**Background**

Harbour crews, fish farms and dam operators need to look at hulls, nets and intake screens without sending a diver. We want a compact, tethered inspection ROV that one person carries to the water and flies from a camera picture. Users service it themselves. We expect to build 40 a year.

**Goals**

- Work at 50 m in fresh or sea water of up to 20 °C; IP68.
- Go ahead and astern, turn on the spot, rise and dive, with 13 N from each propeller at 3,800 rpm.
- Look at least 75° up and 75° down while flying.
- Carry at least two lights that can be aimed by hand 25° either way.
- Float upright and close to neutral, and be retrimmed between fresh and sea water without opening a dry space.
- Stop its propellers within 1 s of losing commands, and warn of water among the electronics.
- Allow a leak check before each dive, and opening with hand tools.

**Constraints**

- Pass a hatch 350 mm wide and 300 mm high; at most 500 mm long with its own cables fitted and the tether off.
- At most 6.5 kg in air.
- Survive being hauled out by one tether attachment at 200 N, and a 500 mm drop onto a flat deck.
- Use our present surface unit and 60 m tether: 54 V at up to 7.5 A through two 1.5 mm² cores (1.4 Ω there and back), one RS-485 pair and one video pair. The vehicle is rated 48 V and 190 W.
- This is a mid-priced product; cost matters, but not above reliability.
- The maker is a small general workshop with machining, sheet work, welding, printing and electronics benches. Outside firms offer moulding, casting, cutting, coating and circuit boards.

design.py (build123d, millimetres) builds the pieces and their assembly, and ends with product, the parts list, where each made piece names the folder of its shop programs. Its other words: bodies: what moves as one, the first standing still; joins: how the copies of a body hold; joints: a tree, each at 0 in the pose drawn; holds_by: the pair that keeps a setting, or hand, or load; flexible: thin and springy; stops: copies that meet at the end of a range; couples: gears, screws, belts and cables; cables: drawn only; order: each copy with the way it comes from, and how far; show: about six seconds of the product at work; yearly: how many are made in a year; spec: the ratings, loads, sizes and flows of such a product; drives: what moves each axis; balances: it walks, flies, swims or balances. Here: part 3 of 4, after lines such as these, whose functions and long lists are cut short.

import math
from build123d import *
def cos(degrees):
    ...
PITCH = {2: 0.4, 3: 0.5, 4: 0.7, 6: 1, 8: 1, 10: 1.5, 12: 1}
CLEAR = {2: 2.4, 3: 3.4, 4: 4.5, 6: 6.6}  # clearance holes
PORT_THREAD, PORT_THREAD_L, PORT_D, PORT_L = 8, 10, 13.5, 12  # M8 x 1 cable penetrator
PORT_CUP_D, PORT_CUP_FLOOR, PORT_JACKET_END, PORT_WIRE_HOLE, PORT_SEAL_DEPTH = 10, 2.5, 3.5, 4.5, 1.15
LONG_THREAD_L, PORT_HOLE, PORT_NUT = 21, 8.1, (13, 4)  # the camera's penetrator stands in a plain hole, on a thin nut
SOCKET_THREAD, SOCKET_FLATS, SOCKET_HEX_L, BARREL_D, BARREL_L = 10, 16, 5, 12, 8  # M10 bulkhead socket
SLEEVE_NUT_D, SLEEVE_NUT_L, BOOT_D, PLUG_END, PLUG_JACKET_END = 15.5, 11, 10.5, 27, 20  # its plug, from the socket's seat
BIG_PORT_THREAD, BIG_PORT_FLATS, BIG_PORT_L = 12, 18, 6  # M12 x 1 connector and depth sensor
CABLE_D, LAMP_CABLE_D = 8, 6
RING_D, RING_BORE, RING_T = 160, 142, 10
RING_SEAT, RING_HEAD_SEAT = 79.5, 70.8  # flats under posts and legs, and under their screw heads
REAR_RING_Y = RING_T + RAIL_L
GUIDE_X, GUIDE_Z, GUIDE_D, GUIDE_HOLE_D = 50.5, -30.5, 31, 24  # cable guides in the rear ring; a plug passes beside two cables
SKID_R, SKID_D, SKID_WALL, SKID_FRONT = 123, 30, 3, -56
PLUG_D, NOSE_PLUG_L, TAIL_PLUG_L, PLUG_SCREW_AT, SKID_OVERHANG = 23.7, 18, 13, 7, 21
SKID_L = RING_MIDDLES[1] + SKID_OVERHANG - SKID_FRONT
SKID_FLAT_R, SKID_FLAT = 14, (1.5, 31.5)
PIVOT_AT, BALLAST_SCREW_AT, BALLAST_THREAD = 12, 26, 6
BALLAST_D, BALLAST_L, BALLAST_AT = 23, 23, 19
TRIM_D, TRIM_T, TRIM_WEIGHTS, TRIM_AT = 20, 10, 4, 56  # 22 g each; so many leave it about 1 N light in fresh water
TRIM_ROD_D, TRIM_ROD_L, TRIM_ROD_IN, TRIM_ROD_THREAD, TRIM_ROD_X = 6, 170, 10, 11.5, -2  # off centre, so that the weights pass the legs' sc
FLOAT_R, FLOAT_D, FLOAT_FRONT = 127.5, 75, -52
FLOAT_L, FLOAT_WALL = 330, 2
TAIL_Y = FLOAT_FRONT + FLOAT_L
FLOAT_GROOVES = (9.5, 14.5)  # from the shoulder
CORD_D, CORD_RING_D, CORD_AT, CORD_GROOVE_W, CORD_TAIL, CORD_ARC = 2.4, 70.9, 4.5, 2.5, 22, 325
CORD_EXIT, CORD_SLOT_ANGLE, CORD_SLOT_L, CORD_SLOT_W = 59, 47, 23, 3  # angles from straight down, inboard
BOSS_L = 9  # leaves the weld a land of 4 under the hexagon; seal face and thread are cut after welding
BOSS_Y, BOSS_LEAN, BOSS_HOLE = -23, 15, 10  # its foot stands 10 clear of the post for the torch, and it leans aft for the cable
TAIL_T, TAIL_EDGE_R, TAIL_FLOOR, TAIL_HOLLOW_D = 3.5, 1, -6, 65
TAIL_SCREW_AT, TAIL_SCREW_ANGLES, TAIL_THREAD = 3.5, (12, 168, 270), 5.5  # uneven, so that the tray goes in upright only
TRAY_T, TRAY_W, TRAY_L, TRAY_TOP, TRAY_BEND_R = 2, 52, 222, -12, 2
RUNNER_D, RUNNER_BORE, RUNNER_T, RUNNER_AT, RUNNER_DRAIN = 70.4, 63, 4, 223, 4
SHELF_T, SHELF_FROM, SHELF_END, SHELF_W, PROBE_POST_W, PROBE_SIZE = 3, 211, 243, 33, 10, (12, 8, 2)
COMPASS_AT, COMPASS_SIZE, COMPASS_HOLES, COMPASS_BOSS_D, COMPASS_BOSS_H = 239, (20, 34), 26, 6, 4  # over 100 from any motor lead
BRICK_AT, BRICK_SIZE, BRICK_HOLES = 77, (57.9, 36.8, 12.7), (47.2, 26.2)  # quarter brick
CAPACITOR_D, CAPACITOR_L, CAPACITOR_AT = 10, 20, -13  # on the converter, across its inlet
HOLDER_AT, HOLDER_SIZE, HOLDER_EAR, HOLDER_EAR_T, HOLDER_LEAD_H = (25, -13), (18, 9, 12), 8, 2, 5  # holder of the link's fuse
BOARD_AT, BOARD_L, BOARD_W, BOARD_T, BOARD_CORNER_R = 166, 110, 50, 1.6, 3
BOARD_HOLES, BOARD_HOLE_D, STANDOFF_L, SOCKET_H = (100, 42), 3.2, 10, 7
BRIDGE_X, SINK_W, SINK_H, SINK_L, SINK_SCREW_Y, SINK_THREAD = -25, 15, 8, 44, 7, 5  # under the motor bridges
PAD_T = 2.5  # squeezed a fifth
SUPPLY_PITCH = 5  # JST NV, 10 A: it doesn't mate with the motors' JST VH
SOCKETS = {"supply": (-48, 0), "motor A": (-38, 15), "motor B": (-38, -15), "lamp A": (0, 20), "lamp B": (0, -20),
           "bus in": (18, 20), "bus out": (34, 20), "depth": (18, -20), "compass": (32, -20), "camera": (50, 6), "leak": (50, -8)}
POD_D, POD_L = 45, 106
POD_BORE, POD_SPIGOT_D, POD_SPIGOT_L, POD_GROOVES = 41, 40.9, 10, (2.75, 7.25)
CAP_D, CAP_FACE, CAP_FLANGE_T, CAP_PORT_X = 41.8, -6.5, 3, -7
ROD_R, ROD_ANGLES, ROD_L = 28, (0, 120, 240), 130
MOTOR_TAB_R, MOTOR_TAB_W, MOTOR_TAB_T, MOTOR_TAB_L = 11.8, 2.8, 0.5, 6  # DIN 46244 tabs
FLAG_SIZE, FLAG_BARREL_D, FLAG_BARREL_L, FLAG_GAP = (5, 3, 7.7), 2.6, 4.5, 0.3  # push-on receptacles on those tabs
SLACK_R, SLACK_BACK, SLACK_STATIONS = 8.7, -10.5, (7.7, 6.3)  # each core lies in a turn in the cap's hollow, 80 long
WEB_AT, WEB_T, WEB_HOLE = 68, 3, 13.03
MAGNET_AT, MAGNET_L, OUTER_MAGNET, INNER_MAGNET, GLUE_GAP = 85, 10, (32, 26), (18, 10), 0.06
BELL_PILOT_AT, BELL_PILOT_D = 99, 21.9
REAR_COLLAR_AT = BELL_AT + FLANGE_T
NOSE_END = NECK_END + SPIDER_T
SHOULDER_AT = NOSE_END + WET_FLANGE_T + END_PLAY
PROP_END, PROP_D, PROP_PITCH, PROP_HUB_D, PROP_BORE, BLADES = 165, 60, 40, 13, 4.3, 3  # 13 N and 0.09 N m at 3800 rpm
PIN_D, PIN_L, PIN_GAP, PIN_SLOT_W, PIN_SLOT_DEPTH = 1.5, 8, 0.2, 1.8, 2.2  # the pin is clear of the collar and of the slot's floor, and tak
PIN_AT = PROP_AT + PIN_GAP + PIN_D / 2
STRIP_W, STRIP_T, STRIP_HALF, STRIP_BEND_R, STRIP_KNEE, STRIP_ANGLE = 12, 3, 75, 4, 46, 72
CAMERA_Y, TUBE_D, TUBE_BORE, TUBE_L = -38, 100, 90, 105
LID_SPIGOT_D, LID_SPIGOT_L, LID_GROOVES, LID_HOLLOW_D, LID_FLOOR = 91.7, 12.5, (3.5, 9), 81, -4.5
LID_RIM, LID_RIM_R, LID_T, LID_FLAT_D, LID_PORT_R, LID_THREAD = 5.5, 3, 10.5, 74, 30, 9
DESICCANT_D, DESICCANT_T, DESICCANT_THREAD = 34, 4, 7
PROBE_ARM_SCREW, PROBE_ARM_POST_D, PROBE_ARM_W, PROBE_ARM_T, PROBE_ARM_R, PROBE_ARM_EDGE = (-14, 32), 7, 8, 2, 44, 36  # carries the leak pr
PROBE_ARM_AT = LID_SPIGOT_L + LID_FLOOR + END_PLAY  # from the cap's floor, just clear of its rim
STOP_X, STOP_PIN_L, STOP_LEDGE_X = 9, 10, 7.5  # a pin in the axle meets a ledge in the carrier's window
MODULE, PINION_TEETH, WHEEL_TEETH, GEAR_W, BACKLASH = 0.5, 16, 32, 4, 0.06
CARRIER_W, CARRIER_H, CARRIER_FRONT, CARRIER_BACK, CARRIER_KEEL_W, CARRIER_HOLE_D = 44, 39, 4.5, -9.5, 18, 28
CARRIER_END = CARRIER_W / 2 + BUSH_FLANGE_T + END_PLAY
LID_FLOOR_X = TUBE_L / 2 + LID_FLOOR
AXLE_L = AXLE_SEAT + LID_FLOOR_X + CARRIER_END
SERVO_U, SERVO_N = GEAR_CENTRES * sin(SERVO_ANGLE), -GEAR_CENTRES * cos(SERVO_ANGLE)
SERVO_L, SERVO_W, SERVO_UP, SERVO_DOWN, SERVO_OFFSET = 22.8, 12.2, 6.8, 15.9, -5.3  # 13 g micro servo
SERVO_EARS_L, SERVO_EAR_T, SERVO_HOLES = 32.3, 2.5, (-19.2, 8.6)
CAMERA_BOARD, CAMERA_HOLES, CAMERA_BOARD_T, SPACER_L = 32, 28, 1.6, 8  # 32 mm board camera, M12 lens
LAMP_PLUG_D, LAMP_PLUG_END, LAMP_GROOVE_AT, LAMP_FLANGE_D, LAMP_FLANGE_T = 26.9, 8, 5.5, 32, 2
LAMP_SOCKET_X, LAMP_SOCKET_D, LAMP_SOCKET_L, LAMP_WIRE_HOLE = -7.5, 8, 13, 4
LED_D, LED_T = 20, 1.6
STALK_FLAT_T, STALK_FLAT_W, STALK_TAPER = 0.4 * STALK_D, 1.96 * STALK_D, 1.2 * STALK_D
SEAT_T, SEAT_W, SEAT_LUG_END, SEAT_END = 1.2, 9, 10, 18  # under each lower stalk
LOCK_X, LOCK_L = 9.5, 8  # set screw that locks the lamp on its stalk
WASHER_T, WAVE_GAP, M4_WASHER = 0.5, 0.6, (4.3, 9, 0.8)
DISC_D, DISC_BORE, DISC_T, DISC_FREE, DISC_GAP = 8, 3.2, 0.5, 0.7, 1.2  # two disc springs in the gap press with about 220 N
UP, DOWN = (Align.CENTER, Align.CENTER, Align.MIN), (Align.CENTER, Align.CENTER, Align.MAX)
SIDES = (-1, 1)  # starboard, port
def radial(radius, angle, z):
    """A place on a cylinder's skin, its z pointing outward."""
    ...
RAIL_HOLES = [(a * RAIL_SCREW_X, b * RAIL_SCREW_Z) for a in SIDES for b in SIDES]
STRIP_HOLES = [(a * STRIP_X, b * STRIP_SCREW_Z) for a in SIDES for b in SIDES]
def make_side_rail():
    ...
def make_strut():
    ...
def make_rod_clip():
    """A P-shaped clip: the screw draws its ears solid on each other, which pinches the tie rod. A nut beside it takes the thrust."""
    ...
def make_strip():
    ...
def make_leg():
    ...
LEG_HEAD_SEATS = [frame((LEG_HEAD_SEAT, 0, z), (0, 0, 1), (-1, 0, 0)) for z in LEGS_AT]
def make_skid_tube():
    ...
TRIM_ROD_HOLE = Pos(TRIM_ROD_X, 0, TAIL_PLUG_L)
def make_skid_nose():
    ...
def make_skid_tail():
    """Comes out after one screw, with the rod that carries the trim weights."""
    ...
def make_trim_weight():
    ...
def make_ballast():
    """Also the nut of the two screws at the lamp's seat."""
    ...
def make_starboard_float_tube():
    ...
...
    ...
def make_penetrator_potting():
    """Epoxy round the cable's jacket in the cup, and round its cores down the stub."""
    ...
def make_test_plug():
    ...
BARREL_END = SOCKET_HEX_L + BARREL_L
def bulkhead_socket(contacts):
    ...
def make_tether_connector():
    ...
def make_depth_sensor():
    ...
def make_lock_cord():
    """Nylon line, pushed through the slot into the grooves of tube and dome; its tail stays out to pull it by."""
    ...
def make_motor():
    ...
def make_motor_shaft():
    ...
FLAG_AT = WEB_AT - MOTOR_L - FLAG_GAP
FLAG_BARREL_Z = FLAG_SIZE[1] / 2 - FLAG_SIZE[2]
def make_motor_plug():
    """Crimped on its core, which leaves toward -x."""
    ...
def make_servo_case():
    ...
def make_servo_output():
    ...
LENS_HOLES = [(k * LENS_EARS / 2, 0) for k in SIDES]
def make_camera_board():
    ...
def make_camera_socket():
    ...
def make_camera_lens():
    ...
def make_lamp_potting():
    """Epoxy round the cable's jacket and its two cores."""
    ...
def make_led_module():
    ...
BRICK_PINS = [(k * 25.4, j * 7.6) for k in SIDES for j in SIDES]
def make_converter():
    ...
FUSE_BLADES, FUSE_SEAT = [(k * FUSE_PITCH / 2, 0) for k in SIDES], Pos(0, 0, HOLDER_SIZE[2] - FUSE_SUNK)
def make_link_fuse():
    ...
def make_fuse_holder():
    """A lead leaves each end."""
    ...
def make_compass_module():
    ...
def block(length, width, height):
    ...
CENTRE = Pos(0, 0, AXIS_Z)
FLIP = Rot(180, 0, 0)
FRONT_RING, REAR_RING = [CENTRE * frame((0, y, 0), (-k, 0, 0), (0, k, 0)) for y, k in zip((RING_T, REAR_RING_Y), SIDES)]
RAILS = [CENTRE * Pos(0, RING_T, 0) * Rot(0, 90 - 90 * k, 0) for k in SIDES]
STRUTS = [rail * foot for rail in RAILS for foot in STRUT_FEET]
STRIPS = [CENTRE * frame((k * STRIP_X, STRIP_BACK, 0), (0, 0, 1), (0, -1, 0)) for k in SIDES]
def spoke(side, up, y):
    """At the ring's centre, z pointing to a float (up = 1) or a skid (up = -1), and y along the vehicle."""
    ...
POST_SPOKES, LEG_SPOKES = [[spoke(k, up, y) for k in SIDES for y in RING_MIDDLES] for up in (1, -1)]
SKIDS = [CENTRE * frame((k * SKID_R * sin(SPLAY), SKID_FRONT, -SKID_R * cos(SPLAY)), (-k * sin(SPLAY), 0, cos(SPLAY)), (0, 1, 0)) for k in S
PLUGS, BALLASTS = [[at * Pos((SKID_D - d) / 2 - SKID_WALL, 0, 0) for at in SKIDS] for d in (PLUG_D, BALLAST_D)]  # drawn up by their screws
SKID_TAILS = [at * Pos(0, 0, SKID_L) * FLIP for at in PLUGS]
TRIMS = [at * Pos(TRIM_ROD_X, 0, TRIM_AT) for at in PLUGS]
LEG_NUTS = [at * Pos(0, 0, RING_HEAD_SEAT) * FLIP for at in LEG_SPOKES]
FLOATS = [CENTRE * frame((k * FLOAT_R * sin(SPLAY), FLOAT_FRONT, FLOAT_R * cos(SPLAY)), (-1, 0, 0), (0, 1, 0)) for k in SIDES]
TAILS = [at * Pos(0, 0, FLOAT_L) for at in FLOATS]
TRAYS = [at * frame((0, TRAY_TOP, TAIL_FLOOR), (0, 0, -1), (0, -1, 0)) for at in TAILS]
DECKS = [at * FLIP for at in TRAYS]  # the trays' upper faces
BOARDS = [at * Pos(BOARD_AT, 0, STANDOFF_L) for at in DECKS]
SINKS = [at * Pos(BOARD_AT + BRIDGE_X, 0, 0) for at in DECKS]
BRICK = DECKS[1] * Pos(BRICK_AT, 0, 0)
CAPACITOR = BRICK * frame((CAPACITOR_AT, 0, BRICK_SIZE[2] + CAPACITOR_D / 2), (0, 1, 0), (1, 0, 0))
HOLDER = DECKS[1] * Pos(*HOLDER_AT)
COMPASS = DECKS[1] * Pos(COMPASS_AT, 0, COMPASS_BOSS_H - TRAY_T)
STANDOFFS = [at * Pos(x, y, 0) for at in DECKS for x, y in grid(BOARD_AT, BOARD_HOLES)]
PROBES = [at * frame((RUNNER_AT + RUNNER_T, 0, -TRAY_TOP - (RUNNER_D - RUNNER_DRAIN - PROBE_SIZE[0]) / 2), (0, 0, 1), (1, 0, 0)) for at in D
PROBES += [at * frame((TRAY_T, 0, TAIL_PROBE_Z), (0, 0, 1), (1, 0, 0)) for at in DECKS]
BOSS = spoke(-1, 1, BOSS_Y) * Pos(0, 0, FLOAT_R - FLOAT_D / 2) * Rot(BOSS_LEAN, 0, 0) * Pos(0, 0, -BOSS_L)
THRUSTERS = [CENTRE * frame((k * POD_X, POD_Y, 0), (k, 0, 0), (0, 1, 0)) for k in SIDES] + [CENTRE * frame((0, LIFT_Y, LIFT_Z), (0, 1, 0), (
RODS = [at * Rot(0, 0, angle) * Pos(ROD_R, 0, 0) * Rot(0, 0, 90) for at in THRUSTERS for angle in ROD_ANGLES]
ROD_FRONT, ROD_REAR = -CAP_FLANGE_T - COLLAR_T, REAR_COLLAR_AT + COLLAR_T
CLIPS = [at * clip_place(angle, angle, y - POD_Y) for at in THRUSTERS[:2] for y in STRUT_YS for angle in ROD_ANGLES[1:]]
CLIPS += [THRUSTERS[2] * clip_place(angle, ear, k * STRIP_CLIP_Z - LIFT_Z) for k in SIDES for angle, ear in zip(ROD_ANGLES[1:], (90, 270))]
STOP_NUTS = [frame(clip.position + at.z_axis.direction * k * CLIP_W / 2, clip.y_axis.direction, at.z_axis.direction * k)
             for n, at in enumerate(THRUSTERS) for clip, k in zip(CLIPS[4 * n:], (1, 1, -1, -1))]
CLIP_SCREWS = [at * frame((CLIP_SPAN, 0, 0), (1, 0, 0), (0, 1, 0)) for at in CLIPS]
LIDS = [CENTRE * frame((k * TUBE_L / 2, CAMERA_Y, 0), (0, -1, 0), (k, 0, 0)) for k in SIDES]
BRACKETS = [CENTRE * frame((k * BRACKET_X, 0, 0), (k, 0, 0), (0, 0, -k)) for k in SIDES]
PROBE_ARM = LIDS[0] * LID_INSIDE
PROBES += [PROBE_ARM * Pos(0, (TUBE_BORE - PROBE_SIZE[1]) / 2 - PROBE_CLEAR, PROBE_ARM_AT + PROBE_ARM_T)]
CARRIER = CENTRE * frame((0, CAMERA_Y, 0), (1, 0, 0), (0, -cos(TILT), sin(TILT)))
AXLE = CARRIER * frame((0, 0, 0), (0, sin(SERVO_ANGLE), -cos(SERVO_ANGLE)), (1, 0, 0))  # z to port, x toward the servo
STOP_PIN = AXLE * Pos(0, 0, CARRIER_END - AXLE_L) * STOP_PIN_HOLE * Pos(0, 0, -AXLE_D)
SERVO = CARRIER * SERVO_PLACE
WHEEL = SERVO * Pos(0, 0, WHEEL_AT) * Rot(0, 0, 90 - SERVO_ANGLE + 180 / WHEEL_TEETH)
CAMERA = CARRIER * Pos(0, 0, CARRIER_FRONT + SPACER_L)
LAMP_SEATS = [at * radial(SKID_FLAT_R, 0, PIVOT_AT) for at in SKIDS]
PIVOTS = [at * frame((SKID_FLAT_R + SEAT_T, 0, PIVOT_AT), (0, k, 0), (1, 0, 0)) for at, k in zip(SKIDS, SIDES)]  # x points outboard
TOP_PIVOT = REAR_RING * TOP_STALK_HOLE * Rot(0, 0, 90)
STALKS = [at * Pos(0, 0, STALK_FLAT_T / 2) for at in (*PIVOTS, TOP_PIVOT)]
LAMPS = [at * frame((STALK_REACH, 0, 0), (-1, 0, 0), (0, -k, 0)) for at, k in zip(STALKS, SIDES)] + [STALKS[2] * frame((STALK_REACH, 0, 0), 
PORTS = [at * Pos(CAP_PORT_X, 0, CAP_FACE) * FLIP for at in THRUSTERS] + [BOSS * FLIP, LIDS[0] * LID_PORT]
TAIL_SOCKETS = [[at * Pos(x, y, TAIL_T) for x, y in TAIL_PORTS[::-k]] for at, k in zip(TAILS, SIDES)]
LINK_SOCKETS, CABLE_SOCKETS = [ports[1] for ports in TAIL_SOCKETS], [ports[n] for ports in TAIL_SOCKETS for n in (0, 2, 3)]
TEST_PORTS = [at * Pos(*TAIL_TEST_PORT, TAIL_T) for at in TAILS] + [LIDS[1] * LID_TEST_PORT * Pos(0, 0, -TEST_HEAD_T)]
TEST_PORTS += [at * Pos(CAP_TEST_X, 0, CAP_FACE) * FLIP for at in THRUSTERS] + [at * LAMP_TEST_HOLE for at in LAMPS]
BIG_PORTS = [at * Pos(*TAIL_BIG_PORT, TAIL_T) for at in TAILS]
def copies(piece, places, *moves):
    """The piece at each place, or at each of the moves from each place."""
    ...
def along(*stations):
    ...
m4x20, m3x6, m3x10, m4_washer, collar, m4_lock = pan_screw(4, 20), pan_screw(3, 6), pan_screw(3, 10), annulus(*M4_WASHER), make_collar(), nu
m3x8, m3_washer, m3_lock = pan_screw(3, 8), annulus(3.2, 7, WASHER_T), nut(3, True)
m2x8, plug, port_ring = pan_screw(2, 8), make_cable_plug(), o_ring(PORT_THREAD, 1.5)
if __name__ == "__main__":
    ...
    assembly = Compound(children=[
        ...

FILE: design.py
        *copies(make_side_rail(), RAILS),  # Side rail
        *copies(m4x20, BRACKETS, *BRACKET_RING_HOLES),  # Front rail screw
        *copies(m4x20, [REAR_RING * Pos(x, y, RING_T) for x, y in RAIL_HOLES]),  # Rear rail screw
        *copies(make_strut(), STRUTS),  # Strut
        *copies(make_rod_clip(), CLIPS),  # Rod clip
        *copies(pan_screw(3, 35), CLIP_SCREWS[:8]),  # Strut screw
        *copies(m3x8, CLIP_SCREWS[8:]),  # Clip screw, thread lock
        *copies(make_strip(), STRIPS),  # Strip
        *copies(sunk_screw(4, 20), [FRONT_RING * Pos(x, y, RING_T) * Rot(0, 0, 25) for x, y in STRIP_HOLES]),  # Strip screw
        *copies(m4_lock, [FRONT_RING * Pos(x, y, -STRIP_T) * FLIP for x, y in STRIP_HOLES]),  # Strip nut
        *copies(make_leg(), LEG_SPOKES, *along(RING_SEAT)),  # Leg
        *copies(cap_screw(4, 50), SKIDS, *LEG_HEAD_SEATS),  # Leg screw
        *copies(m4_washer, LEG_NUTS),  # Leg washer
        *copies(m4_lock, LEG_NUTS, *along(M4_WASHER[2])),  # Leg nut
        *copies(make_skid_tube(), SKIDS),  # Skid tube
        *copies(make_skid_nose(), PLUGS),  # Skid nose
        *copies(make_skid_tail(), SKID_TAILS),  # Skid tail
        *copies(m3x8, SKIDS, radial(SKID_D / 2, 0, SKID_L - PLUG_SCREW_AT)),  # Skid tail screw
        *copies(rod(TRIM_ROD_D, TRIM_ROD_L, UP), SKID_TAILS, TRIM_ROD_HOLE * Pos(0, 0, -TRIM_ROD_IN)),  # Trim rod
        *copies(make_trim_weight(), TRIMS, *along(*[n * TRIM_T for n in range(TRIM_WEIGHTS)])),  # Trim weight
        *copies(nut(TRIM_ROD_D), TRIMS, FLIP, *along(TRIM_WEIGHTS * TRIM_T)),  # Trim nut
        *copies(m3x8, SKIDS, radial(SKID_FLAT_R + SEAT_T, 0, BALLAST_SCREW_AT)),  # Ballast screw, thread lock
        *copies(make_ballast(), BALLASTS),  # Ballast
        FLOATS[0] * make_starboard_float_tube(),  # Starboard float tube-1
        FLOATS[1] * make_port_float_tube(),  # Port float tube-1
        *copies(make_float_post(), POST_SPOKES, *along(RING_SEAT)),  # Float post
        *copies(annulus(4.3, 9, WASHER_T), POST_SPOKES, Pos(0, 0, RING_HEAD_SEAT) * FLIP),  # Post washer
        *copies(cap_screw(4, 16), POST_SPOKES, Pos(0, 0, RING_HEAD_SEAT - WASHER_T) * FLIP),  # Post screw
        BOSS * make_cable_boss(),  # Cable boss-1
        *copies(make_float_dome(), FLOATS),  # Float dome
        *copies(make_lock_cord(), [at * Pos(0, 0, CORD_AT) * Rot(0, 0, k * CORD_EXIT - 90) * Rot(90 - 90 * k, 0, 0) for at, k in zip(FLOATS, SIDES)]),  # Lock cord
        *copies(o_ring(68, 2), FLOATS, *along(*FLOAT_GROOVES, *[FLOAT_L - z for z in FLOAT_GROOVES])),  # Float O-ring
        *copies(make_float_tail(), TAILS),  # Float tail
        *copies(m3x6, TAILS, *[radial(FLOAT_D / 2, angle, -TAIL_SCREW_AT) for angle in TAIL_SCREW_ANGLES]),  # Tail screw
        *copies(make_tray(), TRAYS),  # Tray
        *copies(m3x6, TAILS, *[hole * Pos(0, 0, TRAY_T) for hole in TAIL_TRAY_HOLES]),  # Tray screw
        *copies(make_standoff(), STANDOFFS),  # Standoff
        *copies(m3x6, DECKS, *[Pos(x, y, -TRAY_T) * FLIP for x, y in grid(BOARD_AT, BOARD_HOLES)[:2]]),  # Standoff screw, thread lock
        *copies(make_tray_runner(), DECKS),  # Tray runner
        *copies(m3x8, DECKS, *[Pos(x, y, -TRAY_T - SHELF_T) * FLIP for x, y in RUNNER_HOLES]),  # Runner screw, thread lock
        *copies(m3x6, STANDOFFS, *along(STANDOFF_L + BOARD_T)),  # Board screw
        *copies(make_heat_sink(), SINKS),  # Heat sink
        *copies(m3x6, SINKS, *[hole * Pos(0, 0, TRAY_T) for hole in SINK_HOLES]),  # Heat sink screw, thread lock
        *copies(block(SINK_W, SINK_L, PAD_T), SINKS, *along(SINK_H)),  # Thermal pad
        *copies(make_control_board(), BOARDS),  # Control board
        BRICK * make_converter(),  # Converter-1
        *copies(m3x6, [BRICK * Pos(x, y, -TRAY_T) * FLIP for x, y in grid(0, BRICK_HOLES)]),  # Converter screw, thread lock
        CAPACITOR * rod(CAPACITOR_D, CAPACITOR_L, UP),  # Inlet capacitor-1

        HOLDER * make_fuse_holder(),  # Fuse holder-1
        HOLDER * FUSE_SEAT * make_link_fuse(),  # Link fuse-1
        HOLDER * Pos(0, HOLDER_HOLE_Y, HOLDER_EAR_T) * m3x10,  # Holder screw-1
        HOLDER * Pos(0, HOLDER_HOLE_Y, -TRAY_T) * FLIP * m3_lock,  # Holder nut-1
        COMPASS * make_compass_module(),  # Compass module-1
        *copies(m2x8, [COMPASS * Pos(0, k * COMPASS_HOLES / 2, BOARD_T) for k in SIDES]),  # Compass screw
        *copies(block(*PROBE_SIZE), PROBES),  # Leak probe
        BIG_PORTS[0] * make_depth_sensor(),  # Depth sensor-1
        BIG_PORTS[1] * make_tether_connector(),  # Tether connector-1
        *copies(o_ring(BIG_PORT_THREAD, 1.5), BIG_PORTS, *along(PORT_SEAL_DEPTH / 2)),  # Connector O-ring
        *copies(bulkhead_socket(4), CABLE_SOCKETS),  # Cable socket
        *copies(bulkhead_socket(8), LINK_SOCKETS),  # Link socket
        *copies(o_ring(SOCKET_THREAD, 1.5), CABLE_SOCKETS + LINK_SOCKETS, *along(PORT_SEAL_DEPTH / 2)),  # Socket O-ring
        *copies(plug, CABLE_SOCKETS),  # Cable plug
        *copies(plug, LINK_SOCKETS),  # Link plug
        *copies(make_test_plug(), TEST_PORTS),  # Test plug
        *copies(port_ring, TEST_PORTS, *along(PORT_SEAL_DEPTH / 2)),  # Test plug O-ring
        *copies(penetrator(PORT_THREAD_L), PORTS[:4]),  # Penetrator
        PORTS[4] * penetrator(LONG_THREAD_L),  # Camera penetrator-1
        PORTS[4] * Pos(0, 0, LID_FLOOR - LID_T) * FLIP * hexagon(*PORT_NUT, PORT_THREAD),  # Penetrator nut-1
        *copies(port_ring, PORTS, *along(PORT_SEAL_DEPTH / 2)),  # Penetrator O-ring
        *copies(make_penetrator_potting(), PORTS),  # Penetrator potting
        *copies(make_pod_body(), THRUSTERS),  # Pod body
        *copies(make_pod_cap(), THRUSTERS),  # Pod cap
        *copies(o_ring(37.5, 2), THRUSTERS, *along(*POD_GROOVES, *[POD_L - z for z in POD_GROOVES])),  # Pod O-ring
        *copies(collar, THRUSTERS, *along(ROD_FRONT, REAR_COLLAR_AT)),  # Collar
        *copies(rod(3, ROD_L, DOWN), RODS, *along((ROD_FRONT + ROD_REAR + ROD_L) / 2)),  # Tie rod
        *copies(m3_lock, RODS, Pos(0, 0, ROD_FRONT) * FLIP),  # Front rod nut
        *copies(m3_lock, RODS, *along(ROD_REAR)),  # Rear rod nut
        *copies(nut(3), STOP_NUTS),  # Stop nut, thread lock
        *copies(make_motor(), THRUSTERS, *along(WEB_AT)),  # Thruster motor
        *copies(make_motor_shaft(), THRUSTERS, *along(WEB_AT)),  # Motor shaft
        *copies(m3x6, THRUSTERS, *POD_MOTOR_HOLES),  # Motor screw, thread lock
        *copies(make_motor_plug(), THRUSTERS, *[Pos(0, k * MOTOR_TAB_R, FLAG_AT) for k in SIDES]),  # Motor plug
        *copies(make_rotor_cup(), THRUSTERS),  # Rotor cup
        *copies(annulus(OUTER_MAGNET[1], OUTER_MAGNET[0], MAGNET_L), THRUSTERS, *along(MAGNET_AT)),  # Outer magnet
        *copies(make_barrier_cup(), THRUSTERS),  # Barrier cup
        *copies(annulus(INNER_MAGNET[1], INNER_MAGNET[0], MAGNET_L), THRUSTERS, *along(MAGNET_AT)),  # Inner magnet
        *copies(make_magnet_hub(), THRUSTERS),  # Magnet hub
        *copies(make_magnet_can(), THRUSTERS),  # Magnet can
        *copies(make_propeller_shaft(), THRUSTERS),  # Propeller shaft
        *copies(make_bell(), THRUSTERS),  # Bell
        *copies(make_shaft_bush(), THRUSTERS, Pos(0, 0, BELL_PILOT_AT) * FLIP, *along(NOSE_END)),  # Shaft bush
        *copies(make_thrust_collar(), THRUSTERS, *along(SHOULDER_AT)),  # Thrust collar
        *copies(rod(PIN_D, PIN_L, UP), THRUSTERS, radial(-PIN_L / 2, 0, PIN_AT)),  # Drive pin
        THRUSTERS[0] * make_left_hand_propeller(),  # Left-hand propeller-1
        *copies(make_right_hand_propeller(), THRUSTERS[1:]),  # Right-hand propeller
        *copies(m4_washer, THRUSTERS, *along(PROP_END)),  # Propeller washer
        *copies(m4_lock, THRUSTERS, *along(PROP_END + M4_WASHER[2])),  # Propeller nut
        *copies(make_guard(), THRUSTERS[:2]),  # Guard
        THRUSTERS[2] * make_duct(),  # Duct-1
        *copies(pan_screw(3, 12), THRUSTERS, *[Pos(x, y, NOSE_END) for x, y in SPIDER_HOLES]),  # Guard screw
        LIDS[1] * Pos(0, 0, -TUBE_L) * make_camera_tube(),  # Camera tube-1
        LIDS[0] * make_starboard_camera_cap(),  # Starboard camera cap-1
        LIDS[1] * make_port_camera_cap(),  # Port camera cap-1
        *copies(o_ring(87, 3), LIDS, *along(*[-z for z in LID_GROOVES])),  # Camera O-ring
        *copies(make_camera_bracket(), BRACKETS),  # Camera bracket
        *copies(pan_screw(4, 10), BRACKETS, *BRACKET_CAP_HOLES),  # Cap screw
        LIDS[1] * LID_INSIDE * annulus(CLEAR[3], DESICCANT_D, DESICCANT_T),  # Desiccant-1
        LIDS[1] * LID_INSIDE * Pos(0, 0, DESICCANT_T) * m3x10,  # Desiccant screw-1
        PROBE_ARM * make_probe_arm(),  # Probe arm-1
        PROBE_ARM * Pos(*PROBE_ARM_SCREW, PROBE_ARM_AT + PROBE_ARM_T) * pan_screw(3, 16),  # Probe arm screw-1
        AXLE * Pos(0, 0, CARRIER_END - AXLE_L) * make_tilt_axle(),  # Tilt axle-1
        STOP_PIN * rod(PIN_D, STOP_PIN_L, UP),  # Stop pin-1
        AXLE * Pos(0, 0, -LID_FLOOR_X) * make_axle_sleeve(),  # Axle sleeve-1
        AXLE * Pos(0, 0, -CARRIER_END) * FLIP * make_tilt_pinion(),  # Tilt pinion-1
        AXLE * Pos(0, 0, CARRIER_END) * m3_washer,  # Axle washer-1
        AXLE * Pos(0, 0, CARRIER_END + WASHER_T) * m3_lock,  # Axle nut-1
        CARRIER * make_camera_carrier(),  # Camera carrier-1
        *copies(make_tilt_bush(), [AXLE * FLIP, AXLE], *along(CARRIER_W / 2)),  # Tilt bush
        SERVO * make_servo_case(),  # Servo case-1
        SERVO * make_servo_output(),  # Servo output-1
        *copies(m2x8, [CARRIER * hole for hole in CARRIER_SERVO_HOLES], *along(SERVO_EAR_T)),  # Servo screw
        WHEEL * make_servo_wheel(),  # Servo wheel-1
        WHEEL * Pos(0, 0, GEAR_W) * pan_screw(2, 4),  # Wheel screw-1
        *copies(annulus(2.2, 4, SPACER_L), [CARRIER * hole for hole in CARRIER_CAMERA_HOLES]),  # Camera spacer
        *copies(pan_screw(2, 16), [CARRIER * hole for hole in CARRIER_CAMERA_HOLES], *along(SPACER_L + CAMERA_BOARD_T)),  # Camera screw
        CAMERA * make_camera_board(),  # Camera board-1
        CAMERA * make_camera_socket(),  # Camera socket-1
        CAMERA * make_camera_lens(),  # Camera lens-1
        *copies(pan_screw(2, 6), [CAMERA * Pos(*at) * FLIP for at in LENS_HOLES]),  # Lens screw
        *copies(make_lamp_shell(), LAMPS),  # Lamp shell
        *copies(make_lamp_base(), LAMPS),  # Lamp base
        *copies(o_ring(24, 1.5), LAMPS, *along(LAMP_GROOVE_AT)),  # Lamp O-ring
        *copies(make_lamp_potting(), LAMPS, Pos(LAMP_SOCKET_X, 0, 0)),  # Lamp potting
        *copies(make_led_module(), LAMPS, *along(LAMP_PLUG_END)),  # LED module
        *copies(make_reflector(), LAMPS, *along(LAMP_PLUG_END + LED_T)),  # Reflector
        *copies(make_lamp_stalk(), STALKS),  # Lamp stalk
        *copies(set_screw(3, LOCK_L), LAMPS, LAMP_LOCK_HOLE),  # Lamp set screw, thread lock
        *copies(make_lamp_seat(), LAMP_SEATS),  # Lamp seat
        *copies(make_disc_spring(), [at * Pos(0, 0, STALK_FLAT_T + DISC_GAP / 2) for at in PIVOTS], FLIP, Pos()),  # Disc spring
        *copies(pan_screw(3, 12), PIVOTS, *along(STALK_FLAT_T + DISC_GAP)),  # Pivot screw, thread lock
        TOP_PIVOT * Pos(0, 0, STALK_FLAT_T) * m3_washer,  # Wave washer-1
        TOP_PIVOT * Pos(0, 0, STALK_FLAT_T + WAVE_GAP) * m3x10,  # Top stalk screw-1
    ])


# ---------------------------------------------------------------- the product
def spot(place, x=0, y=0, z=0):
    return [round(v, 3) for v in (place * Pos(x, y, z)).position]


def way(place, x=0, y=0, z=1):
    return [round(v, 5) for v in (place * Pos(x, y, z)).position - place.position]


def named(piece, *numbers):
    return [f"{piece}-{n}" for n in numbers]


def thread(male, d, start, end):
    return {"male": male, "d": d, "pitch": PITCH[d], "from": list(start), "to": list(end)}


def made(folder, material, finish, *threads):
    return {"folder": folder, "material": material, "finish": finish, **({"threads": list(threads)} if threads else {})}


def stainless(standard):
    return {"bought": standard, "material": "stainless steel 316", "finish": "stainless steel"}


def nitrile(size):
    return {"bought": f"ORING {size}", "material": "rubber NBR", "finish": "black rubber"}


def unit(name, material, finish, grams, *threads):
    return {"bought": name, "material": material, "finish": finish, "grams": grams, **({"threads": list(threads)} if threads else {})}


def forming_screw(length):
    return unit(f"thread-forming screw for plastics 2 x {length}, pan head, cross recess", STEEL, "stainless steel", round(0.1 + 0.02 * length, 2),
                {**thread(True, 2, (0, 0, 0), (0, 0, -length)), "pitch": -0.9})


def put(names, place, direction, travel):
    return {"put": names, "from": way(place, *direction), "travel": travel}


def drive_in(piece, numbers, places, travel):
    """Screws and struts, each along its own axis."""
    return [put([f"{piece}-{n}"], at, OUT, travel) for n, at in zip(numbers, places)]


def from_inside(piece, side, spokes, travel):
    """What sits on the inside of the two rings goes into their openings, and then outward."""
    return [{"put": [f"{piece}-{n}"], "path": [way(spokes[n - 1], z=-travel), [0, y, 0]]} for n, y in ((2 * side - 1, -80), (2 * side, 110))]


def first(*names):
    return {"put": list(names)}


def group(name, *steps):
    return {"group": name, "steps": list(steps)}


def stretched(names):
    return {"put": names, "in_place": "opened"}  # O-rings are stretched over their seats


OUT, BACK, ACROSS = (0, 0, 1), (0, 0, -1), (1, 0, 0)
WORLD = Pos()
THRUSTER_NAMES, PROPELLERS = ("starboard", "port", "vertical"), ("Left-hand propeller-1", "Right-hand propeller-1", "Right-hand propeller-2")
FLOAT_TUBES = ("Starboard float tube-1", "Port float tube-1")


PENETRATORS = (*named("Penetrator", 1, 2, 3, 4), "Camera penetrator-1")


def fitting_steps(fitting, ring, place, *more):
    name = fitting.lower().replace("-", " ")
    return [group(name, first(fitting), *more, stretched([ring])), put([f"@{name}"], place, OUT, 25)]


def penetrator_steps(n):
    return fitting_steps(PENETRATORS[n - 1], f"Penetrator O-ring-{n}", PORTS[n - 1], {"put": [f"Penetrator potting-{n}"], "in_place": "poured"})


def test_plug_steps(n):
    return fitting_steps(f"Test plug-{n}", f"Test plug O-ring-{n}", TEST_PORTS[n - 1])


def thruster_steps(n):
    at, name, three = THRUSTERS[n - 1], THRUSTER_NAMES[n - 1], range(3 * n - 2, 3 * n + 1)
    return group(
        f"{name} thruster",
        first(f"Pod body-{n}"),
        put([f"Thruster motor-{n}", f"Motor shaft-{n}"], at, BACK, 90),  # with heat paste on the lands, save a strip 10 wide in line with the breather
        put(named("Motor screw, thread lock", 2 * n - 1, 2 * n), at, OUT, 45),
        group(f"{name} rotor", first(f"Rotor cup-{n}"), put([f"Outer magnet-{n}"], at, OUT, 15)),
        put([f"@{name} rotor"], at, OUT, 40),
        group(f"{name} barrier", first(f"Barrier cup-{n}"), stretched(named("Pod O-ring", 4 * n - 1, 4 * n))),
        put([f"@{name} barrier"], at, OUT, 30),
        group(f"{name} bell",
              first(f"Bell-{n}"),
              put([f"Shaft bush-{2 * n - 1}"], at, BACK, 10),
              put([f"Shaft bush-{2 * n}"], at, OUT, 10),
              group(f"{name} shaft", first(f"Magnet hub-{n}"), put([f"Propeller shaft-{n}"], at, OUT, 15), put([f"Inner magnet-{n}"], at, BACK, 15),
                    put([f"Magnet can-{n}"], at, BACK, 15)),
              put([f"@{name} shaft"], at, BACK, 80),
              put([f"Thrust collar-{n}"], at, OUT, 25),
              put([f"Drive pin-{n}"], at, ACROSS, 30)),
        put([f"@{name} bell"], at, OUT, 30),
        group(f"{name} cap", first(f"Pod cap-{n}"), stretched(named("Pod O-ring", 4 * n - 3, 4 * n - 2)), *penetrator_steps(n), *test_plug_steps(n + 3)),
        put(named("Motor plug", 2 * n - 1, 2 * n), at, BACK, 20),  # red on the marked tab, while the cap lies beside the pod on its slack
        put([f"@{name} cap"], at, BACK, 20),
        put([f"Collar-{2 * n - 1}"], at, BACK, 20),
        *[group(f"rod {k}", first(f"Tie rod-{k}"), put([f"Front rod nut-{k}"], at, BACK, 10)) for k in three],
        *[put([f"@rod {k}"], at, BACK, 130) for k in three],
        put(named("Rod clip", 4 * n - 3, 4 * n - 2), at, OUT, 170),
        put(named("Stop nut, thread lock", 4 * n - 3, 4 * n - 2), at, OUT, 110),
        put(named("Stop nut, thread lock", 4 * n - 1, 4 * n), at, OUT, 45),
        put(named("Rod clip", 4 * n - 1, 4 * n), at, OUT, 100),
        put([f"Collar-{2 * n}"], at, OUT, 70),
        put(named("Rear rod nut", *three), at, OUT, 70),  # three quarters of a turn past contact, not by torque: the slim collars are the joint's springs
        put([f"Guard-{n}" if n < 3 else "Duct-1"], at, OUT, 45),
        put(named("Guard screw", *three), at, OUT, 45),
        put([PROPELLERS[n - 1]], at, OUT, 35),
        put([f"Propeller washer-{n}"], at, OUT, 20),
        put([f"Propeller nut-{n}"], at, OUT, 20))


def float_steps(n):
    at, deck, name, two, four = TAILS[n - 1], DECKS[n - 1], THRUSTER_NAMES[n - 1], (2 * n - 1, 2 * n), range(4 * n - 3, 4 * n + 1)
    return group(
        f"{name} float",
        first(FLOAT_TUBES[n - 1]),
        *[put(["Cable boss-1"], BOSS, BACK, 20)] * (n == 1),  # welded all round and leak-tested before the posts stand beside it
        put(named("Float post", *two), POST_SPOKES[2 * n - 1], BACK, 20),
        *penetrator_steps(4) * (n == 1),
        group(f"{name} electronics",
              first(f"Float tail-{n}"),
              stretched(named("Float O-ring", 4 * n - 1, 4 * n)),
              *fitting_steps(("Depth sensor-1", "Tether connector-1")[n - 1], f"Connector O-ring-{n}", at),
              *[step for k in range(3 * n - 2, 3 * n + 1) for step in fitting_steps(f"Cable socket-{k}", f"Socket O-ring-{k}", at)],
              *fitting_steps(f"Link socket-{n}", f"Socket O-ring-{len(CABLE_SOCKETS) + n}", at),
              group(f"{name} tray", first(f"Tray-{n}"), put([f"Leak probe-{n + 2}"], at, BACK, 20)),
              put([f"@{name} tray"], at, BACK, 20),
              put(named("Tray screw", *two), at, BACK, TRAY_L + 15),
              put(named("Standoff", *four), deck, OUT, 20),
              put(named("Standoff screw, thread lock", *two), deck, BACK, 30),
              put([f"Tray runner-{n}"], at, BACK, 20),
              put(named("Runner screw, thread lock", *two), deck, BACK, 30),
              *[put(["Converter-1"], deck, OUT, 50), put(named("Converter screw, thread lock", 1, 2, 3, 4), deck, BACK, 30), put(["Inlet capacitor-1"], deck, OUT, 40),
                put(["Fuse holder-1"], deck, OUT, 40), put(["Holder screw-1"], deck, OUT, 40), put(["Holder nut-1"], deck, BACK, 30), put(["Link fuse-1"], deck, OUT, 30),
                put(["Compass module-1"], deck, OUT, 50), put(named("Compass screw", 1, 2), deck, OUT, 50)] * (n == 2),
              put([f"Heat sink-{n}"], deck, OUT, 50),
              put(named("Heat sink screw, thread lock", *two), deck, BACK, 30),
              put([f"Thermal pad-{n}"], deck, OUT, 50),
              put([f"Control board-{n}"], deck, OUT, 50),
              put(named("Board screw", *four), deck, OUT, 50),
              put([f"Leak probe-{n}"], at, BACK, 30)),
        put([f"@{name} electronics"], at, OUT, SHELF_END + 20),
        *drive_in("Tail screw", range(3 * n - 2, 3 * n + 1), [at * hole for hole in TAIL_SIDE_HOLES], 15),
        group(f"{name} dome", first(f"Float dome-{n}"), stretched(named("Float O-ring", 4 * n - 3, 4 * n - 2))),
        put([f"@{name} dome"], at, BACK, 25),
        {"put": [f"Lock cord-{n}"], "in_place": "threaded"},
        *test_plug_steps(n))


def skid_steps(n):
    """The legs stand on their screws; the nuts are held while the screws are driven from below."""
    at, two = SKIDS[n - 1], (2 * n - 1, 2 * n)
    weights = named("Trim weight", *range(TRIM_WEIGHTS * n, TRIM_WEIGHTS * (n - 1), -1))
    return [group(f"skid {n}", first(f"Skid tube-{n}"), put([f"Ballast-{n}"], at, BACK, BALLAST_AT + BALLAST_L + 5), put([f"Skid nose-{n}"], at, BACK, 40),
                  put([f"Lamp seat-{n}"], at, ACROSS, 15), put([f"Ballast screw, thread lock-{n}"], at, ACROSS, 15),
                  put(named("Leg screw", *two), at, (-1, 0, 0), 80), put(named("Leg", *two), at, ACROSS, 55)),
            put([f"@skid {n}"], at, (-1, 0, 0), 25),
            *from_inside("Leg washer", n, LEG_SPOKES, 16), *from_inside("Leg nut", n, LEG_SPOKES, 16),
            group(f"trim {n}", first(f"Skid tail-{n}"), put([f"Trim rod-{n}"], at, BACK, 15),
                  *[put([piece], at, BACK, 60) for piece in (f"Trim nut-{2 * n}", *weights, f"Trim nut-{2 * n - 1}")]),
            put([f"@trim {n}"], at, OUT, TRIM_ROD_L + 10),
            put([f"Skid tail screw-{n}"], at, ACROSS, 15)]


def lamp_steps(n):
    at = LAMPS[n - 1]
    return group(f"lamp {n}", first(f"Lamp base-{n}"), stretched([f"Lamp O-ring-{n}"]), put([f"LED module-{n}"], at, OUT, 10),
                 {"put": [f"Lamp potting-{n}"], "in_place": "poured"}, put([f"Reflector-{n}"], at, OUT, 10),
                 put([f"Lamp shell-{n}"], at, OUT, 35), put([f"Lamp stalk-{n}"], at, ACROSS, 15), put([f"Lamp set screw, thread lock-{n}"], at, BACK, 12),
                 *test_plug_steps(n + 6))


CAMERA_STEPS = group(
    "camera housing",
    first("Starboard camera cap-1"),
    stretched(named("Camera O-ring", 1, 2)),
    *penetrator_steps(5),
    put(["Penetrator nut-1"], AXLE, OUT, 15),
    group("probe arm", first("Probe arm-1"), put(["Leak probe-5"], AXLE, OUT, 15)),
    put(["@probe arm"], AXLE, OUT, 20),
    put(["Probe arm screw-1"], AXLE, OUT, 25),
    group("axle", first("Tilt axle-1"), put(["Tilt pinion-1"], AXLE, BACK, 40), put(["Axle sleeve-1"], AXLE, BACK, 30)),
    put(["@axle"], AXLE, OUT, 25),
    group("tilt unit",
          first("Camera carrier-1"),
          put(["Tilt bush-1"], AXLE, BACK, 10),
          put(["Tilt bush-2"], AXLE, OUT, 10),
          put(["Servo case-1", "Servo output-1"], CARRIER, BACK, 20),
          put(named("Servo screw", 1, 2), SERVO, OUT, 20),
          put(["Servo wheel-1"], SERVO, OUT, 10),
          put(["Wheel screw-1"], SERVO, OUT, 10)),
    put(["@tilt unit"], AXLE, OUT, 65),
    put(["Axle washer-1"], AXLE, OUT, 10),
    put(["Axle nut-1"], AXLE, OUT, 10),
    put(["Stop pin-1"], STOP_PIN, OUT, 30),
    put(named("Camera spacer", 1, 2, 3, 4), CARRIER, OUT, 10),
    group("camera", first("Camera board-1", "Camera socket-1", "Camera lens-1"), put(named("Lens screw", 1, 2), CARRIER, BACK, 10)),
    put(["@camera"], CARRIER, OUT, 40),
    put(named("Camera screw", 1, 2, 3, 4), CARRIER, OUT, 45),
    put(["Camera tube-1"], AXLE, OUT, 110),
    group("port camera cap", first("Port camera cap-1"), stretched(named("Camera O-ring", 3, 4)), put(["Desiccant-1"], AXLE, BACK, 15), put(["Desiccant screw-1"], AXLE, BACK, 20)),
    put(["@port camera cap"], AXLE, OUT, 20),  # a vacuum at the test port draws the caps home, and 0.5 bar there pushes them out
    *test_plug_steps(3))

AFT, FORE = (0, 1, 0), (0, -1, 0)
ORDER = [
    first("Rear ring-1"),
    put(named("Side rail", 1, 2), WORLD, FORE, 20),
    put(named("Rear rail screw", 1, 2, 3, 4), WORLD, AFT, 25),
    put(["Front ring-1"], WORLD, FORE, 20),
    put(named("Camera bracket", 1, 2), WORLD, FORE, 20),
    put(named("Front rail screw", 1, 2, 3, 4), WORLD, FORE, 45),
    group("lift unit", thruster_steps(3), first("@vertical thruster"), put(named("Strip", 1, 2), WORLD, FORE, 30), put(named("Clip screw, thread lock", 1, 2, 3, 4), WORLD, AFT, 60)),
    {"put": ["@lift unit"], "path": [[0, 8, 0], [0, 0, 175]]},
    put(named("Strip screw", 1, 2, 3, 4), WORLD, FORE, 25),
    *[{"put": named("Strip nut", n, n + 2), "path": [[0, 10, 0], [0, 0, 60 * k]]} for n, k in enumerate(SIDES, 1)],
    # The floats come before the skids: a straight key reaches each post's screw through the empty leg hole opposite
    *[step for n in (1, 2) for step in (float_steps(n), put([f"@{THRUSTER_NAMES[n - 1]} float"], POST_SPOKES[2 * n - 1], OUT, 40),
                                        *from_inside("Post washer", n, POST_SPOKES, 22), *from_inside("Post screw", n, POST_SPOKES, 22))],
    *skid_steps(1), *skid_steps(2),
    CAMERA_STEPS,
    put(["@camera housing"], WORLD, FORE, 90),
    *[put(named("Cap screw", 2 * n - 1, 2 * n), at, OUT, 30) for n, at in enumerate(LIDS, 1)],
    *drive_in("Strut", range(1, 9), STRUTS, 20),
    *[step for n in (1, 2) for step in (thruster_steps(n), put([f"@{THRUSTER_NAMES[n - 1]} thruster"], THRUSTERS[n - 1], ACROSS, 40))],
    *drive_in("Strut screw", range(1, 9), CLIP_SCREWS, 40),
    *[step for n, at in enumerate(PIVOTS, 1) for step in (lamp_steps(n), put([f"@lamp {n}"], at, OUT, 8),
                                                          *[put([disc], at, OUT, 8) for disc in named("Disc spring", 2 * n - 1, 2 * n)],
                                                          put([f"Pivot screw, thread lock-{n}"], at, OUT, 14))],
    lamp_steps(3),
    put(["@lamp 3"], WORLD, AFT, 40),
    put(["Wave washer-1"], WORLD, AFT, 15),
    put(["Top stalk screw-1"], WORLD, AFT, 15),
    put([*named("Cable plug", 1, 2, 3, 4, 5, 6), *named("Link plug", 1, 2)], WORLD, AFT, 20),
]

#   54 V 7.5 A surface unit (isolated; fuse, insulation monitor, latching stop switch, which cuts this rail) > 60 m tether, 2 x 1.5 mm2, 1.4 ohm
#   24 V 12.5 A converter > port board, and > 7.5 A link fuse > link cable > starboard board; 0.75 mm2; 7.3 A at full thrust, 11.2 A at the limit
#     The link carries 4.7 A at full thrust and 7.3 A at the limit, on contacts of 8 A. A short in it blows its fuse, and the port side comes back.
#     Each board has an 8 A inlet fuse, 4 A for each bridge, 1 A for the regulator and 0.5 A for each lamp: the converter, which limits at 16 A, clears a branch, and the rest runs on
#    5 V 2 A   a regulator on each board > controller, RS-485, sensors, camera and servo
#   Port board: bridge A > port thruster; lamp switches A and B > port and top lamps; I2C > compass; leak input > its two probes, in parallel
#   Starboard board: bridges A and B > vertical and starboard thrusters; lamp switch B > starboard lamp; I2C > depth sensor;
#     camera socket > camera (video) and servo (pulse; its potentiometer closes the loop); leak input > its two probes and, through the camera socket, the camera housing's, in parallel
#   A motor takes 2.2 A at full thrust; its bridge limits it to 3.5 A, which is 0.15 N m. The controllers start the motors on a ramp.
#   Each bridge reports its current: over 2.8 A for 0.5 s means a fouled propeller, and the controller shuts that bridge off and tells the pilot.
#     Below that, the controller throttles a motor so that its RMS current over 30 s stays at the rated 2.2 A.
#   RS-485 and video run tether > port board > link > starboard board. A watchdog stops all bridges 0.5 s after the last command.
#   Thrusters take contacts 1 and 2 of their sockets and lamps 3 and 4, so a swapped plug does no harm. With its plugs off, a tail comes out with its tray.
#   Heat: converter, and bridges through pad and heat sink > tray > tail > water, 3.5 K/W from the converter; heat paste lies between the metal faces.
#     A motor loses 17 W at full thrust: can > heat paste > three lands > pod > water, 0.3 K/W, which keeps its winding near 90 C in water of 20 C.
#   The tether's strength member ends in a bridle on the rear ring's two eyes.
def bends(place, corners, radius):
    """Points and headings of a run from corner to corner, each corner rounded to the radius or to what its legs leave."""
    corners = [Vector(spot(place, *c)) for c in corners]
    legs = [b - a for a, b in zip(corners, corners[1:])]
    turns = [0, *[math.tan(math.radians(a.get_angle(b)) / 2) for a, b in zip(legs, legs[1:])], 0]
    points = [(corners[0], legs[0])]
    for k in range(1, len(legs)):
        before, after = legs[k - 1].normalized(), legs[k].normalized()
        r = min(radius, *[legs[j].length / (turns[j] + turns[j + 1]) for j in (k - 1, k)])
        middle = corners[k] + (after - before).normalized() * r * (math.hypot(1, turns[k]) - 1)
        points += [(corners[k] - before * r * turns[k], before), (middle, before + after), (corners[k] + after * r * turns[k], after)]
    points.append((corners[-1], legs[-1]))
    kept = [p for p, following in zip(points, points[1:]) if (p[0] - following[0]).length > 1] + points[-1:]
    return [([round(v, 2) for v in at], [round(v, 3) for v in heading.normalized()]) for at, heading in kept]


def run(place, corners, radius, body="frame"):
    return [[body, at, heading] for at, heading in bends(place, corners, radius)]


def cable(d, finish, *runs):
    return {"d": d, "finish": finish, "through": [point for points in runs for point in points]}


def wire(d, finish, place, *corners, body="frame"):
    return cable(d, finish, run(place, corners, 3.5 * d, body))


def centred(place, x=0, y=0, z=0):
    return spot(CENTRE.inverse() * place, x, y, z)


def outside(d, *corners):
    return cable(d, "black rubber", run(CENTRE, corners, 3.4 * d))


def from_body(body, lead):
    """A cable whose first straight is potted in a body that moves."""
    return {**lead, "through": [[body, *point[1:]] for point in lead["through"][:2]] + lead["through"][2:]}


def mouth(port, out):
    """From the jacket's end in a penetrator straight out to the first corner."""
    return [centred(port, z=PORT_JACKET_END), centred(port, z=PORT_L + out)]


def into_plug(side, n, out):
    """From the last corner straight into the plug on a tail's socket."""
    return [centred(TAIL_SOCKETS[side > 0][n], z=z) for z in (PLUG_END + out, PLUG_JACKET_END)]


def through_guide(side, dx, dz):
    return [(side * (GUIDE_X + dx), y, GUIDE_Z + dz) for y in (REAR_RING_Y - 20, REAR_RING_Y + 22)]


def socket(name, dy=0, dx=0):
    x, y = SOCKETS[name]
    return BOARD_AT + x + dx, y + dy, STANDOFF_L + BOARD_T + SOCKET_H


def loom(n, d, finish, port, lane, height, end, shift=(0, 0)):
    """Inside a float, from a fitting in the tail along its lane over the tray, and down onto a socket or pin."""
    x, y, z = spot(DECKS[n].inverse() * port, z=-PORT_THREAD_L)
    y, z = y + shift[0], z + shift[1]
    return wire(d, finish, DECKS[n], (x, y, z), (8, y, z), (34, lane + shift[0], height), (*end[:2], height), end)


def pair(n, port, lane, height, name):
    """The two leads from a thruster's or a lamp's socket."""
    if "motor" in name:
        return [loom(n, 1.3, colour, TAIL_SOCKETS[n][port], lane, height, socket(name, dy=2 * k), (0.7 * k, 0)) for colour, k in POLES]
    return [loom(n, 1.3, colour, TAIL_SOCKETS[n][port], lane, height + 0.8 * k, socket(name, dx=1.25 * k), (0, 0.8 * k)) for colour, k in POLES]


def brick_pin(n):
    return BRICK_AT + BRICK_PINS[n][0], BRICK_PINS[n][1], BRICK_SIZE[2] + 4

def pod_core(k):
    """From the potting once round the cap's hollow, to the plug on its tab: enough to draw the cap 60 out of the pod."""
    (out, back), plug, lane = SLACK_STATIONS, FLAG_AT + FLAG_BARREL_Z, 0.8 * k
    return [(CAP_PORT_X, k * 0.7, CAP_FACE - PORT_JACKET_END), (CAP_PORT_X, k * 0.7, out), (CAP_PORT_X, k * SLACK_R, out), (SLACK_R + lane, k * SLACK_R, out),
            (SLACK_R + lane, -k * SLACK_R, back), (SLACK_BACK + lane, -k * SLACK_R, back), (SLACK_BACK + lane, k * MOTOR_TAB_R, plug), (-FLAG_BARREL_L, k * MOTOR_TAB_R, plug)]


def holder_lead(k, *corners):
    """From an end of the fuse's holder, and up beside it."""
    end, turn = [HOLDER_AT[0] + k * (HOLDER_SIZE[0] / 2 + out) for out in (0, 7)]
    return wire(1.8, RED, DECKS[1], (end, HOLDER_AT[1], HOLDER_LEAD_H), (turn, HOLDER_AT[1], HOLDER_LEAD_H), (turn, *corners[0]), *corners[1:])


RED, DARK, YELLOW, GREY = "red plastic", "black plastic", "yellow plastic", "grey plastic"
POLES = ((RED, -1), (DARK, 1))
LINK_PLUS = tuple(Vector(spot(DECKS[1].inverse() * LINK_SOCKETS[1], z=-PORT_THREAD_L)) - (0, 1, 1.5))  # the port link socket's 24 V lead
LOOP_Y = TAIL_Y + TAIL_T + PLUG_END + 28  # where the cables turn behind the plugs
COIL, COIL_R = spoke(-1, 1, 0) * Pos(0, 0, FLOAT_R), 22  # the camera lead's slack, which lets the starboard tray come right out
COIL_CORNERS = [centred(COIL, a * COIL_R, y, b * COIL_R) for (a, b), y in zip([(1, 1), (1, -1), (-1, -1), (-1, 1)] * 2, (-39, -38, -35, -31, -27, -21, -16, -8))]
CABLES = [
    # Outside: side thrusters, vertical thruster, camera, link between the floats, lamps
    *[outside(CABLE_D, *mouth(PORTS[n], 43), (k * 93, -22, -36), (k * 58, 24, -67), *through_guide(k, 1.5, -5.5), (k * 58, TAIL_Y - 20, 4), (k * 66, LOOP_Y, 50),
              *into_plug(k, 3, 28)) for n, k in enumerate(SIDES)],
    outside(CABLE_D, *mouth(PORTS[2], 22), (-63, 74, -105), (-32, 77, -57), *through_guide(-1, -5, 2), (-45, TAIL_Y - 20, 4), (-47, LOOP_Y, 44), *into_plug(-1, 0, 28)),
    outside(CABLE_D, *mouth(PORTS[4], 15), (-97, -12, -59), (-61, 42, -22), (-44, 20, 36), *mouth(PORTS[3], 18)[::-1]),
    outside(CABLE_D, *into_plug(-1, 1, 28)[::-1], *into_plug(1, 1, 28)),
    *[from_body(f"{THRUSTER_NAMES[n]} lamp", outside(LAMP_CABLE_D, *[centred(LAMPS[n], LAMP_SOCKET_X, 0, z) for z in (LAMP_JACKET_END, LAMP_BACK - 9)], (k * 85, -3, -71), (k * 68, 18, -71),
                                                     (k * 65, 72, -47), *through_guide(k, 5, 4.5), (k * 57, TAIL_Y - 20, 20), (k * 76, LOOP_Y + 8, 84), *into_plug(k, 2, 36)))
      for n, k in enumerate(SIDES)],
    outside(LAMP_CABLE_D, *[centred(LAMPS[2], LAMP_SOCKET_X, 0, z) for z in (LAMP_JACKET_END, LAMP_BACK - 25)], (8, LOOP_Y - 6, 97), *into_plug(1, 0, 22)),
    # In the pods and lamps
    *[wire(1.3, colour, at, *pod_core(k)) for at in THRUSTERS for colour, k in POLES],
    *[wire(1, colour, at, (LAMP_SOCKET_X, k * 0.55, LAMP_JACKET_END), (LAMP_SOCKET_X, k * 0.55, LAMP_PLUG_END + LED_T), body=body)
      for at, body in zip(LAMPS, ("starboard lamp", "port lamp", "frame")) for colour, k in POLES],
    # Port float: 48 V to the converter and its capacitor, 24 V to the board and through the fuse to the link, data, thruster, lamps, compass
    *[loom(1, 1.8, colour, BIG_PORTS[1], 5 * k, 27, brick_pin((k + 1) // 2), (2 * k, -2)) for colour, k in POLES],
    *[wire(0.6, colour, BRICK, *[(x, y, BRICK_SIZE[2] + z) for x, y, z in ((CAPACITOR_AT, 2.5 * k, 5), (CAPACITOR_AT - 4, 2.5 * k, 5), (BRICK_PINS[0][0] + 0.7, 7.6 * k, 2))]) for colour, k in POLES],
    *[wire(1.8, colour, DECKS[1], brick_pin(2 + (k + 1) // 2), (*brick_pin(2 + (k + 1) // 2)[:2], 27), (*socket("supply", k * SUPPLY_PITCH / 2)[:2], 27), socket("supply", k * SUPPLY_PITCH / 2)) for colour, k in POLES],
    holder_lead(1, (HOLDER_AT[1], 24), (*brick_pin(2)[:2], 24), brick_pin(2)),
    holder_lead(-1, LINK_PLUS[1:], LINK_PLUS),
    loom(1, 1.8, DARK, LINK_SOCKETS[1], -13, 31, brick_pin(3), (1, -1.5)),
    loom(1, 2.6, GREY, BIG_PORTS[1], 4, 35.5, socket("bus in"), (0, 2)),
    loom(1, 2.6, GREY, LINK_SOCKETS[1], -11, 38.5, socket("bus out"), (0, 1.5)),
    *pair(1, 3, 24, 26, "motor A"),
    *pair(1, 2, 16, 31, "lamp A"),
    *pair(1, 0, -24, 27, "lamp B"),
    wire(1.6, YELLOW, DECKS[1], *[(COMPASS_AT - 7, -3, z) for z in (COMPASS_BOSS_H - TRAY_T + BOARD_T + 6, 33)], (*socket("compass")[:2], 33), socket("compass")),
    # Starboard float: 24 V and data from the link, thrusters, lamp, depth sensor, camera
    *[loom(0, 1.8, colour, LINK_SOCKETS[0], 12, 30, socket("supply", k * SUPPLY_PITCH / 2), (k, -1.5)) for colour, k in POLES],
    loom(0, 2.6, GREY, LINK_SOCKETS[0], 16, 35, socket("bus in"), (0, 1.5)),
    *pair(0, 0, 24, 26, "motor A"),
    *pair(0, 3, -24, 26, "motor B"),
    *pair(0, 2, -16, 31, "lamp B"),
    loom(0, 1.6, YELLOW, BIG_PORTS[0], -2, 36, socket("depth")),
    cable(3.2, GREY, run(CENTRE, [*[centred(PORTS[3], z=z) for z in (PORT_JACKET_END, -BOSS_L - (FLOAT_D / 2 + COIL_R) / cos(BOSS_LEAN))], *COIL_CORNERS,
                                  *[centred(DECKS[0], x, socket("camera")[1], 32) for x in (SHELF_END + 2, socket("camera")[0])], centred(DECKS[0], *socket("camera"))], 12)),
    *[wire(1.2, YELLOW, deck, *[(RUNNER_AT + RUNNER_T + 1, y, z) for y, z in ((-PROBE_SIZE[1] / 2, -12), (-20, -10), (-20, 14), (-14, 28))], (*socket("leak")[:2], 28), socket("leak")) for deck in DECKS],
    # In both floats, the tail's leak probe is wired under the tray to the nose's
    *[wire(1.2, YELLOW, deck, *[(x, y, -12) for x, y in ((TRAY_T + PROBE_SIZE[2], 0), (30, 0), (RUNNER_AT - 20, 14))],
           *[(RUNNER_AT + RUNNER_T + 1, y, -12) for y in (14, PROBE_SIZE[1] / 2)]) for deck in DECKS],
    # Camera housing: the leak probe's lead from the gland, a slack loop from the cap to the camera's plug, and the servo's three wires from that plug
    wire(1.2, YELLOW, PROBES[4], (-2.4, -10, LONG_THREAD_L - LID_T + LID_FLOOR - PROBE_ARM_AT - PROBE_ARM_T), (-2.4, -10, 7), (-2.4, -1, 7), (-2.4, -1, PROBE_SIZE[2])),
    cable(3.2, GREY, run(CENTRE, [centred(PORTS[4], z=PORT_JACKET_END), (-29, CAMERA_Y, -LID_PORT_R), (-40, CAMERA_Y - 27, -19), (-44, CAMERA_Y - 24, 0)], 11),
          run(CARRIER, [(-27, 6, 9), (0, 6, 8.5), (0, -11.5, 9.5)], 11, "camera")),
    *[wire(1, colour, CARRIER, (k, -13, 8), (k, -10, 1), (k + 4, -9.5, -3), (7 + k, -9, -13), (7 + k, 18 + k, -13), (0, 18 + k, SERVO_N - k), (0, SERVO_U + SERVO_OFFSET + SERVO_L / 2, SERVO_N - k), body="camera")
      for colour, k in ((RED, -1.1), (YELLOW, 0), (DARK, 1.1))],
]

MOTOR_NAME = "brushed DC motor 555, 24 V, 5000 rpm, 55 W, 0.09 N m, knurled shaft, tabs 2.8 x 0.5, with suppression capacitors"
SERVO_NAME = "hobby servo micro 13 g, metal gears, 5 V, rated 0.06 N m, stall 1.8 kg cm"
CAMERA_NAME = "board camera 32 x 32, M12 lens, 5 V 0.6 W, PAL"
POM, ALLOY, SHEET, STEEL = "acetal (POM)", "aluminium 6061-T6", "aluminium 5052-H32", "stainless steel 316"
BLACK, BLACK_ANODISED = "#111215 plastic", "#141518"
STUB = lambda d, length=PORT_THREAD_L: thread(True, d, (0, 0, 0), (0, 0, -length))
LOCKING = lambda male: thread(male, BARREL_D, (0, 0, SOCKET_HEX_L + 1), (0, 0, BARREL_END))
SERVO_TURN = WHEEL_TEETH / PINION_TEETH

product = {
    "name": "Compact inspection underwater ROV",
    "yearly": 40,
    "pieces": {
        "Front ring": made("front_ring", POM, BLACK),
        "Rear ring": made("rear_ring", POM, BLACK),
        "Side rail": made("side_rail", POM, BLACK),
        "Strut": made("strut", POM, BLACK),
        "Rod clip": made("rod_clip", "PA12", BLACK),
        "Strip": made("strip", SHEET, "#f0cc12 paint"),
        "Leg": made("leg", POM, BLACK),
        "Skid tube": made("skid_tube", POM, BLACK),
        "Skid nose": made("skid_nose", POM, BLACK),
        "Skid tail": made("skid_tail", POM, BLACK, thread(False, TRIM_ROD_D, spot(TRIM_ROD_HOLE), spot(TRIM_ROD_HOLE, z=-TRIM_ROD_THREAD))),
        "Ballast": made("ballast", STEEL, "stainless steel"),
        "Trim weight": made("trim_weight", STEEL, "stainless steel"),
        "Lamp seat": made("lamp_seat", "PA12", BLACK),
        "Starboard float tube": made("starboard_float_tube", ALLOY, "#eba70c paint"),
        "Port float tube": made("port_float_tube", ALLOY, "#eba70c paint"),
        "Float post": made("float_post", ALLOY, "aluminium"),
        "Cable boss": made("cable_boss", ALLOY, "aluminium"),
        "Float dome": made("float_dome", POM, BLACK),
        "Float tail": made("float_tail", ALLOY, BLACK_ANODISED),
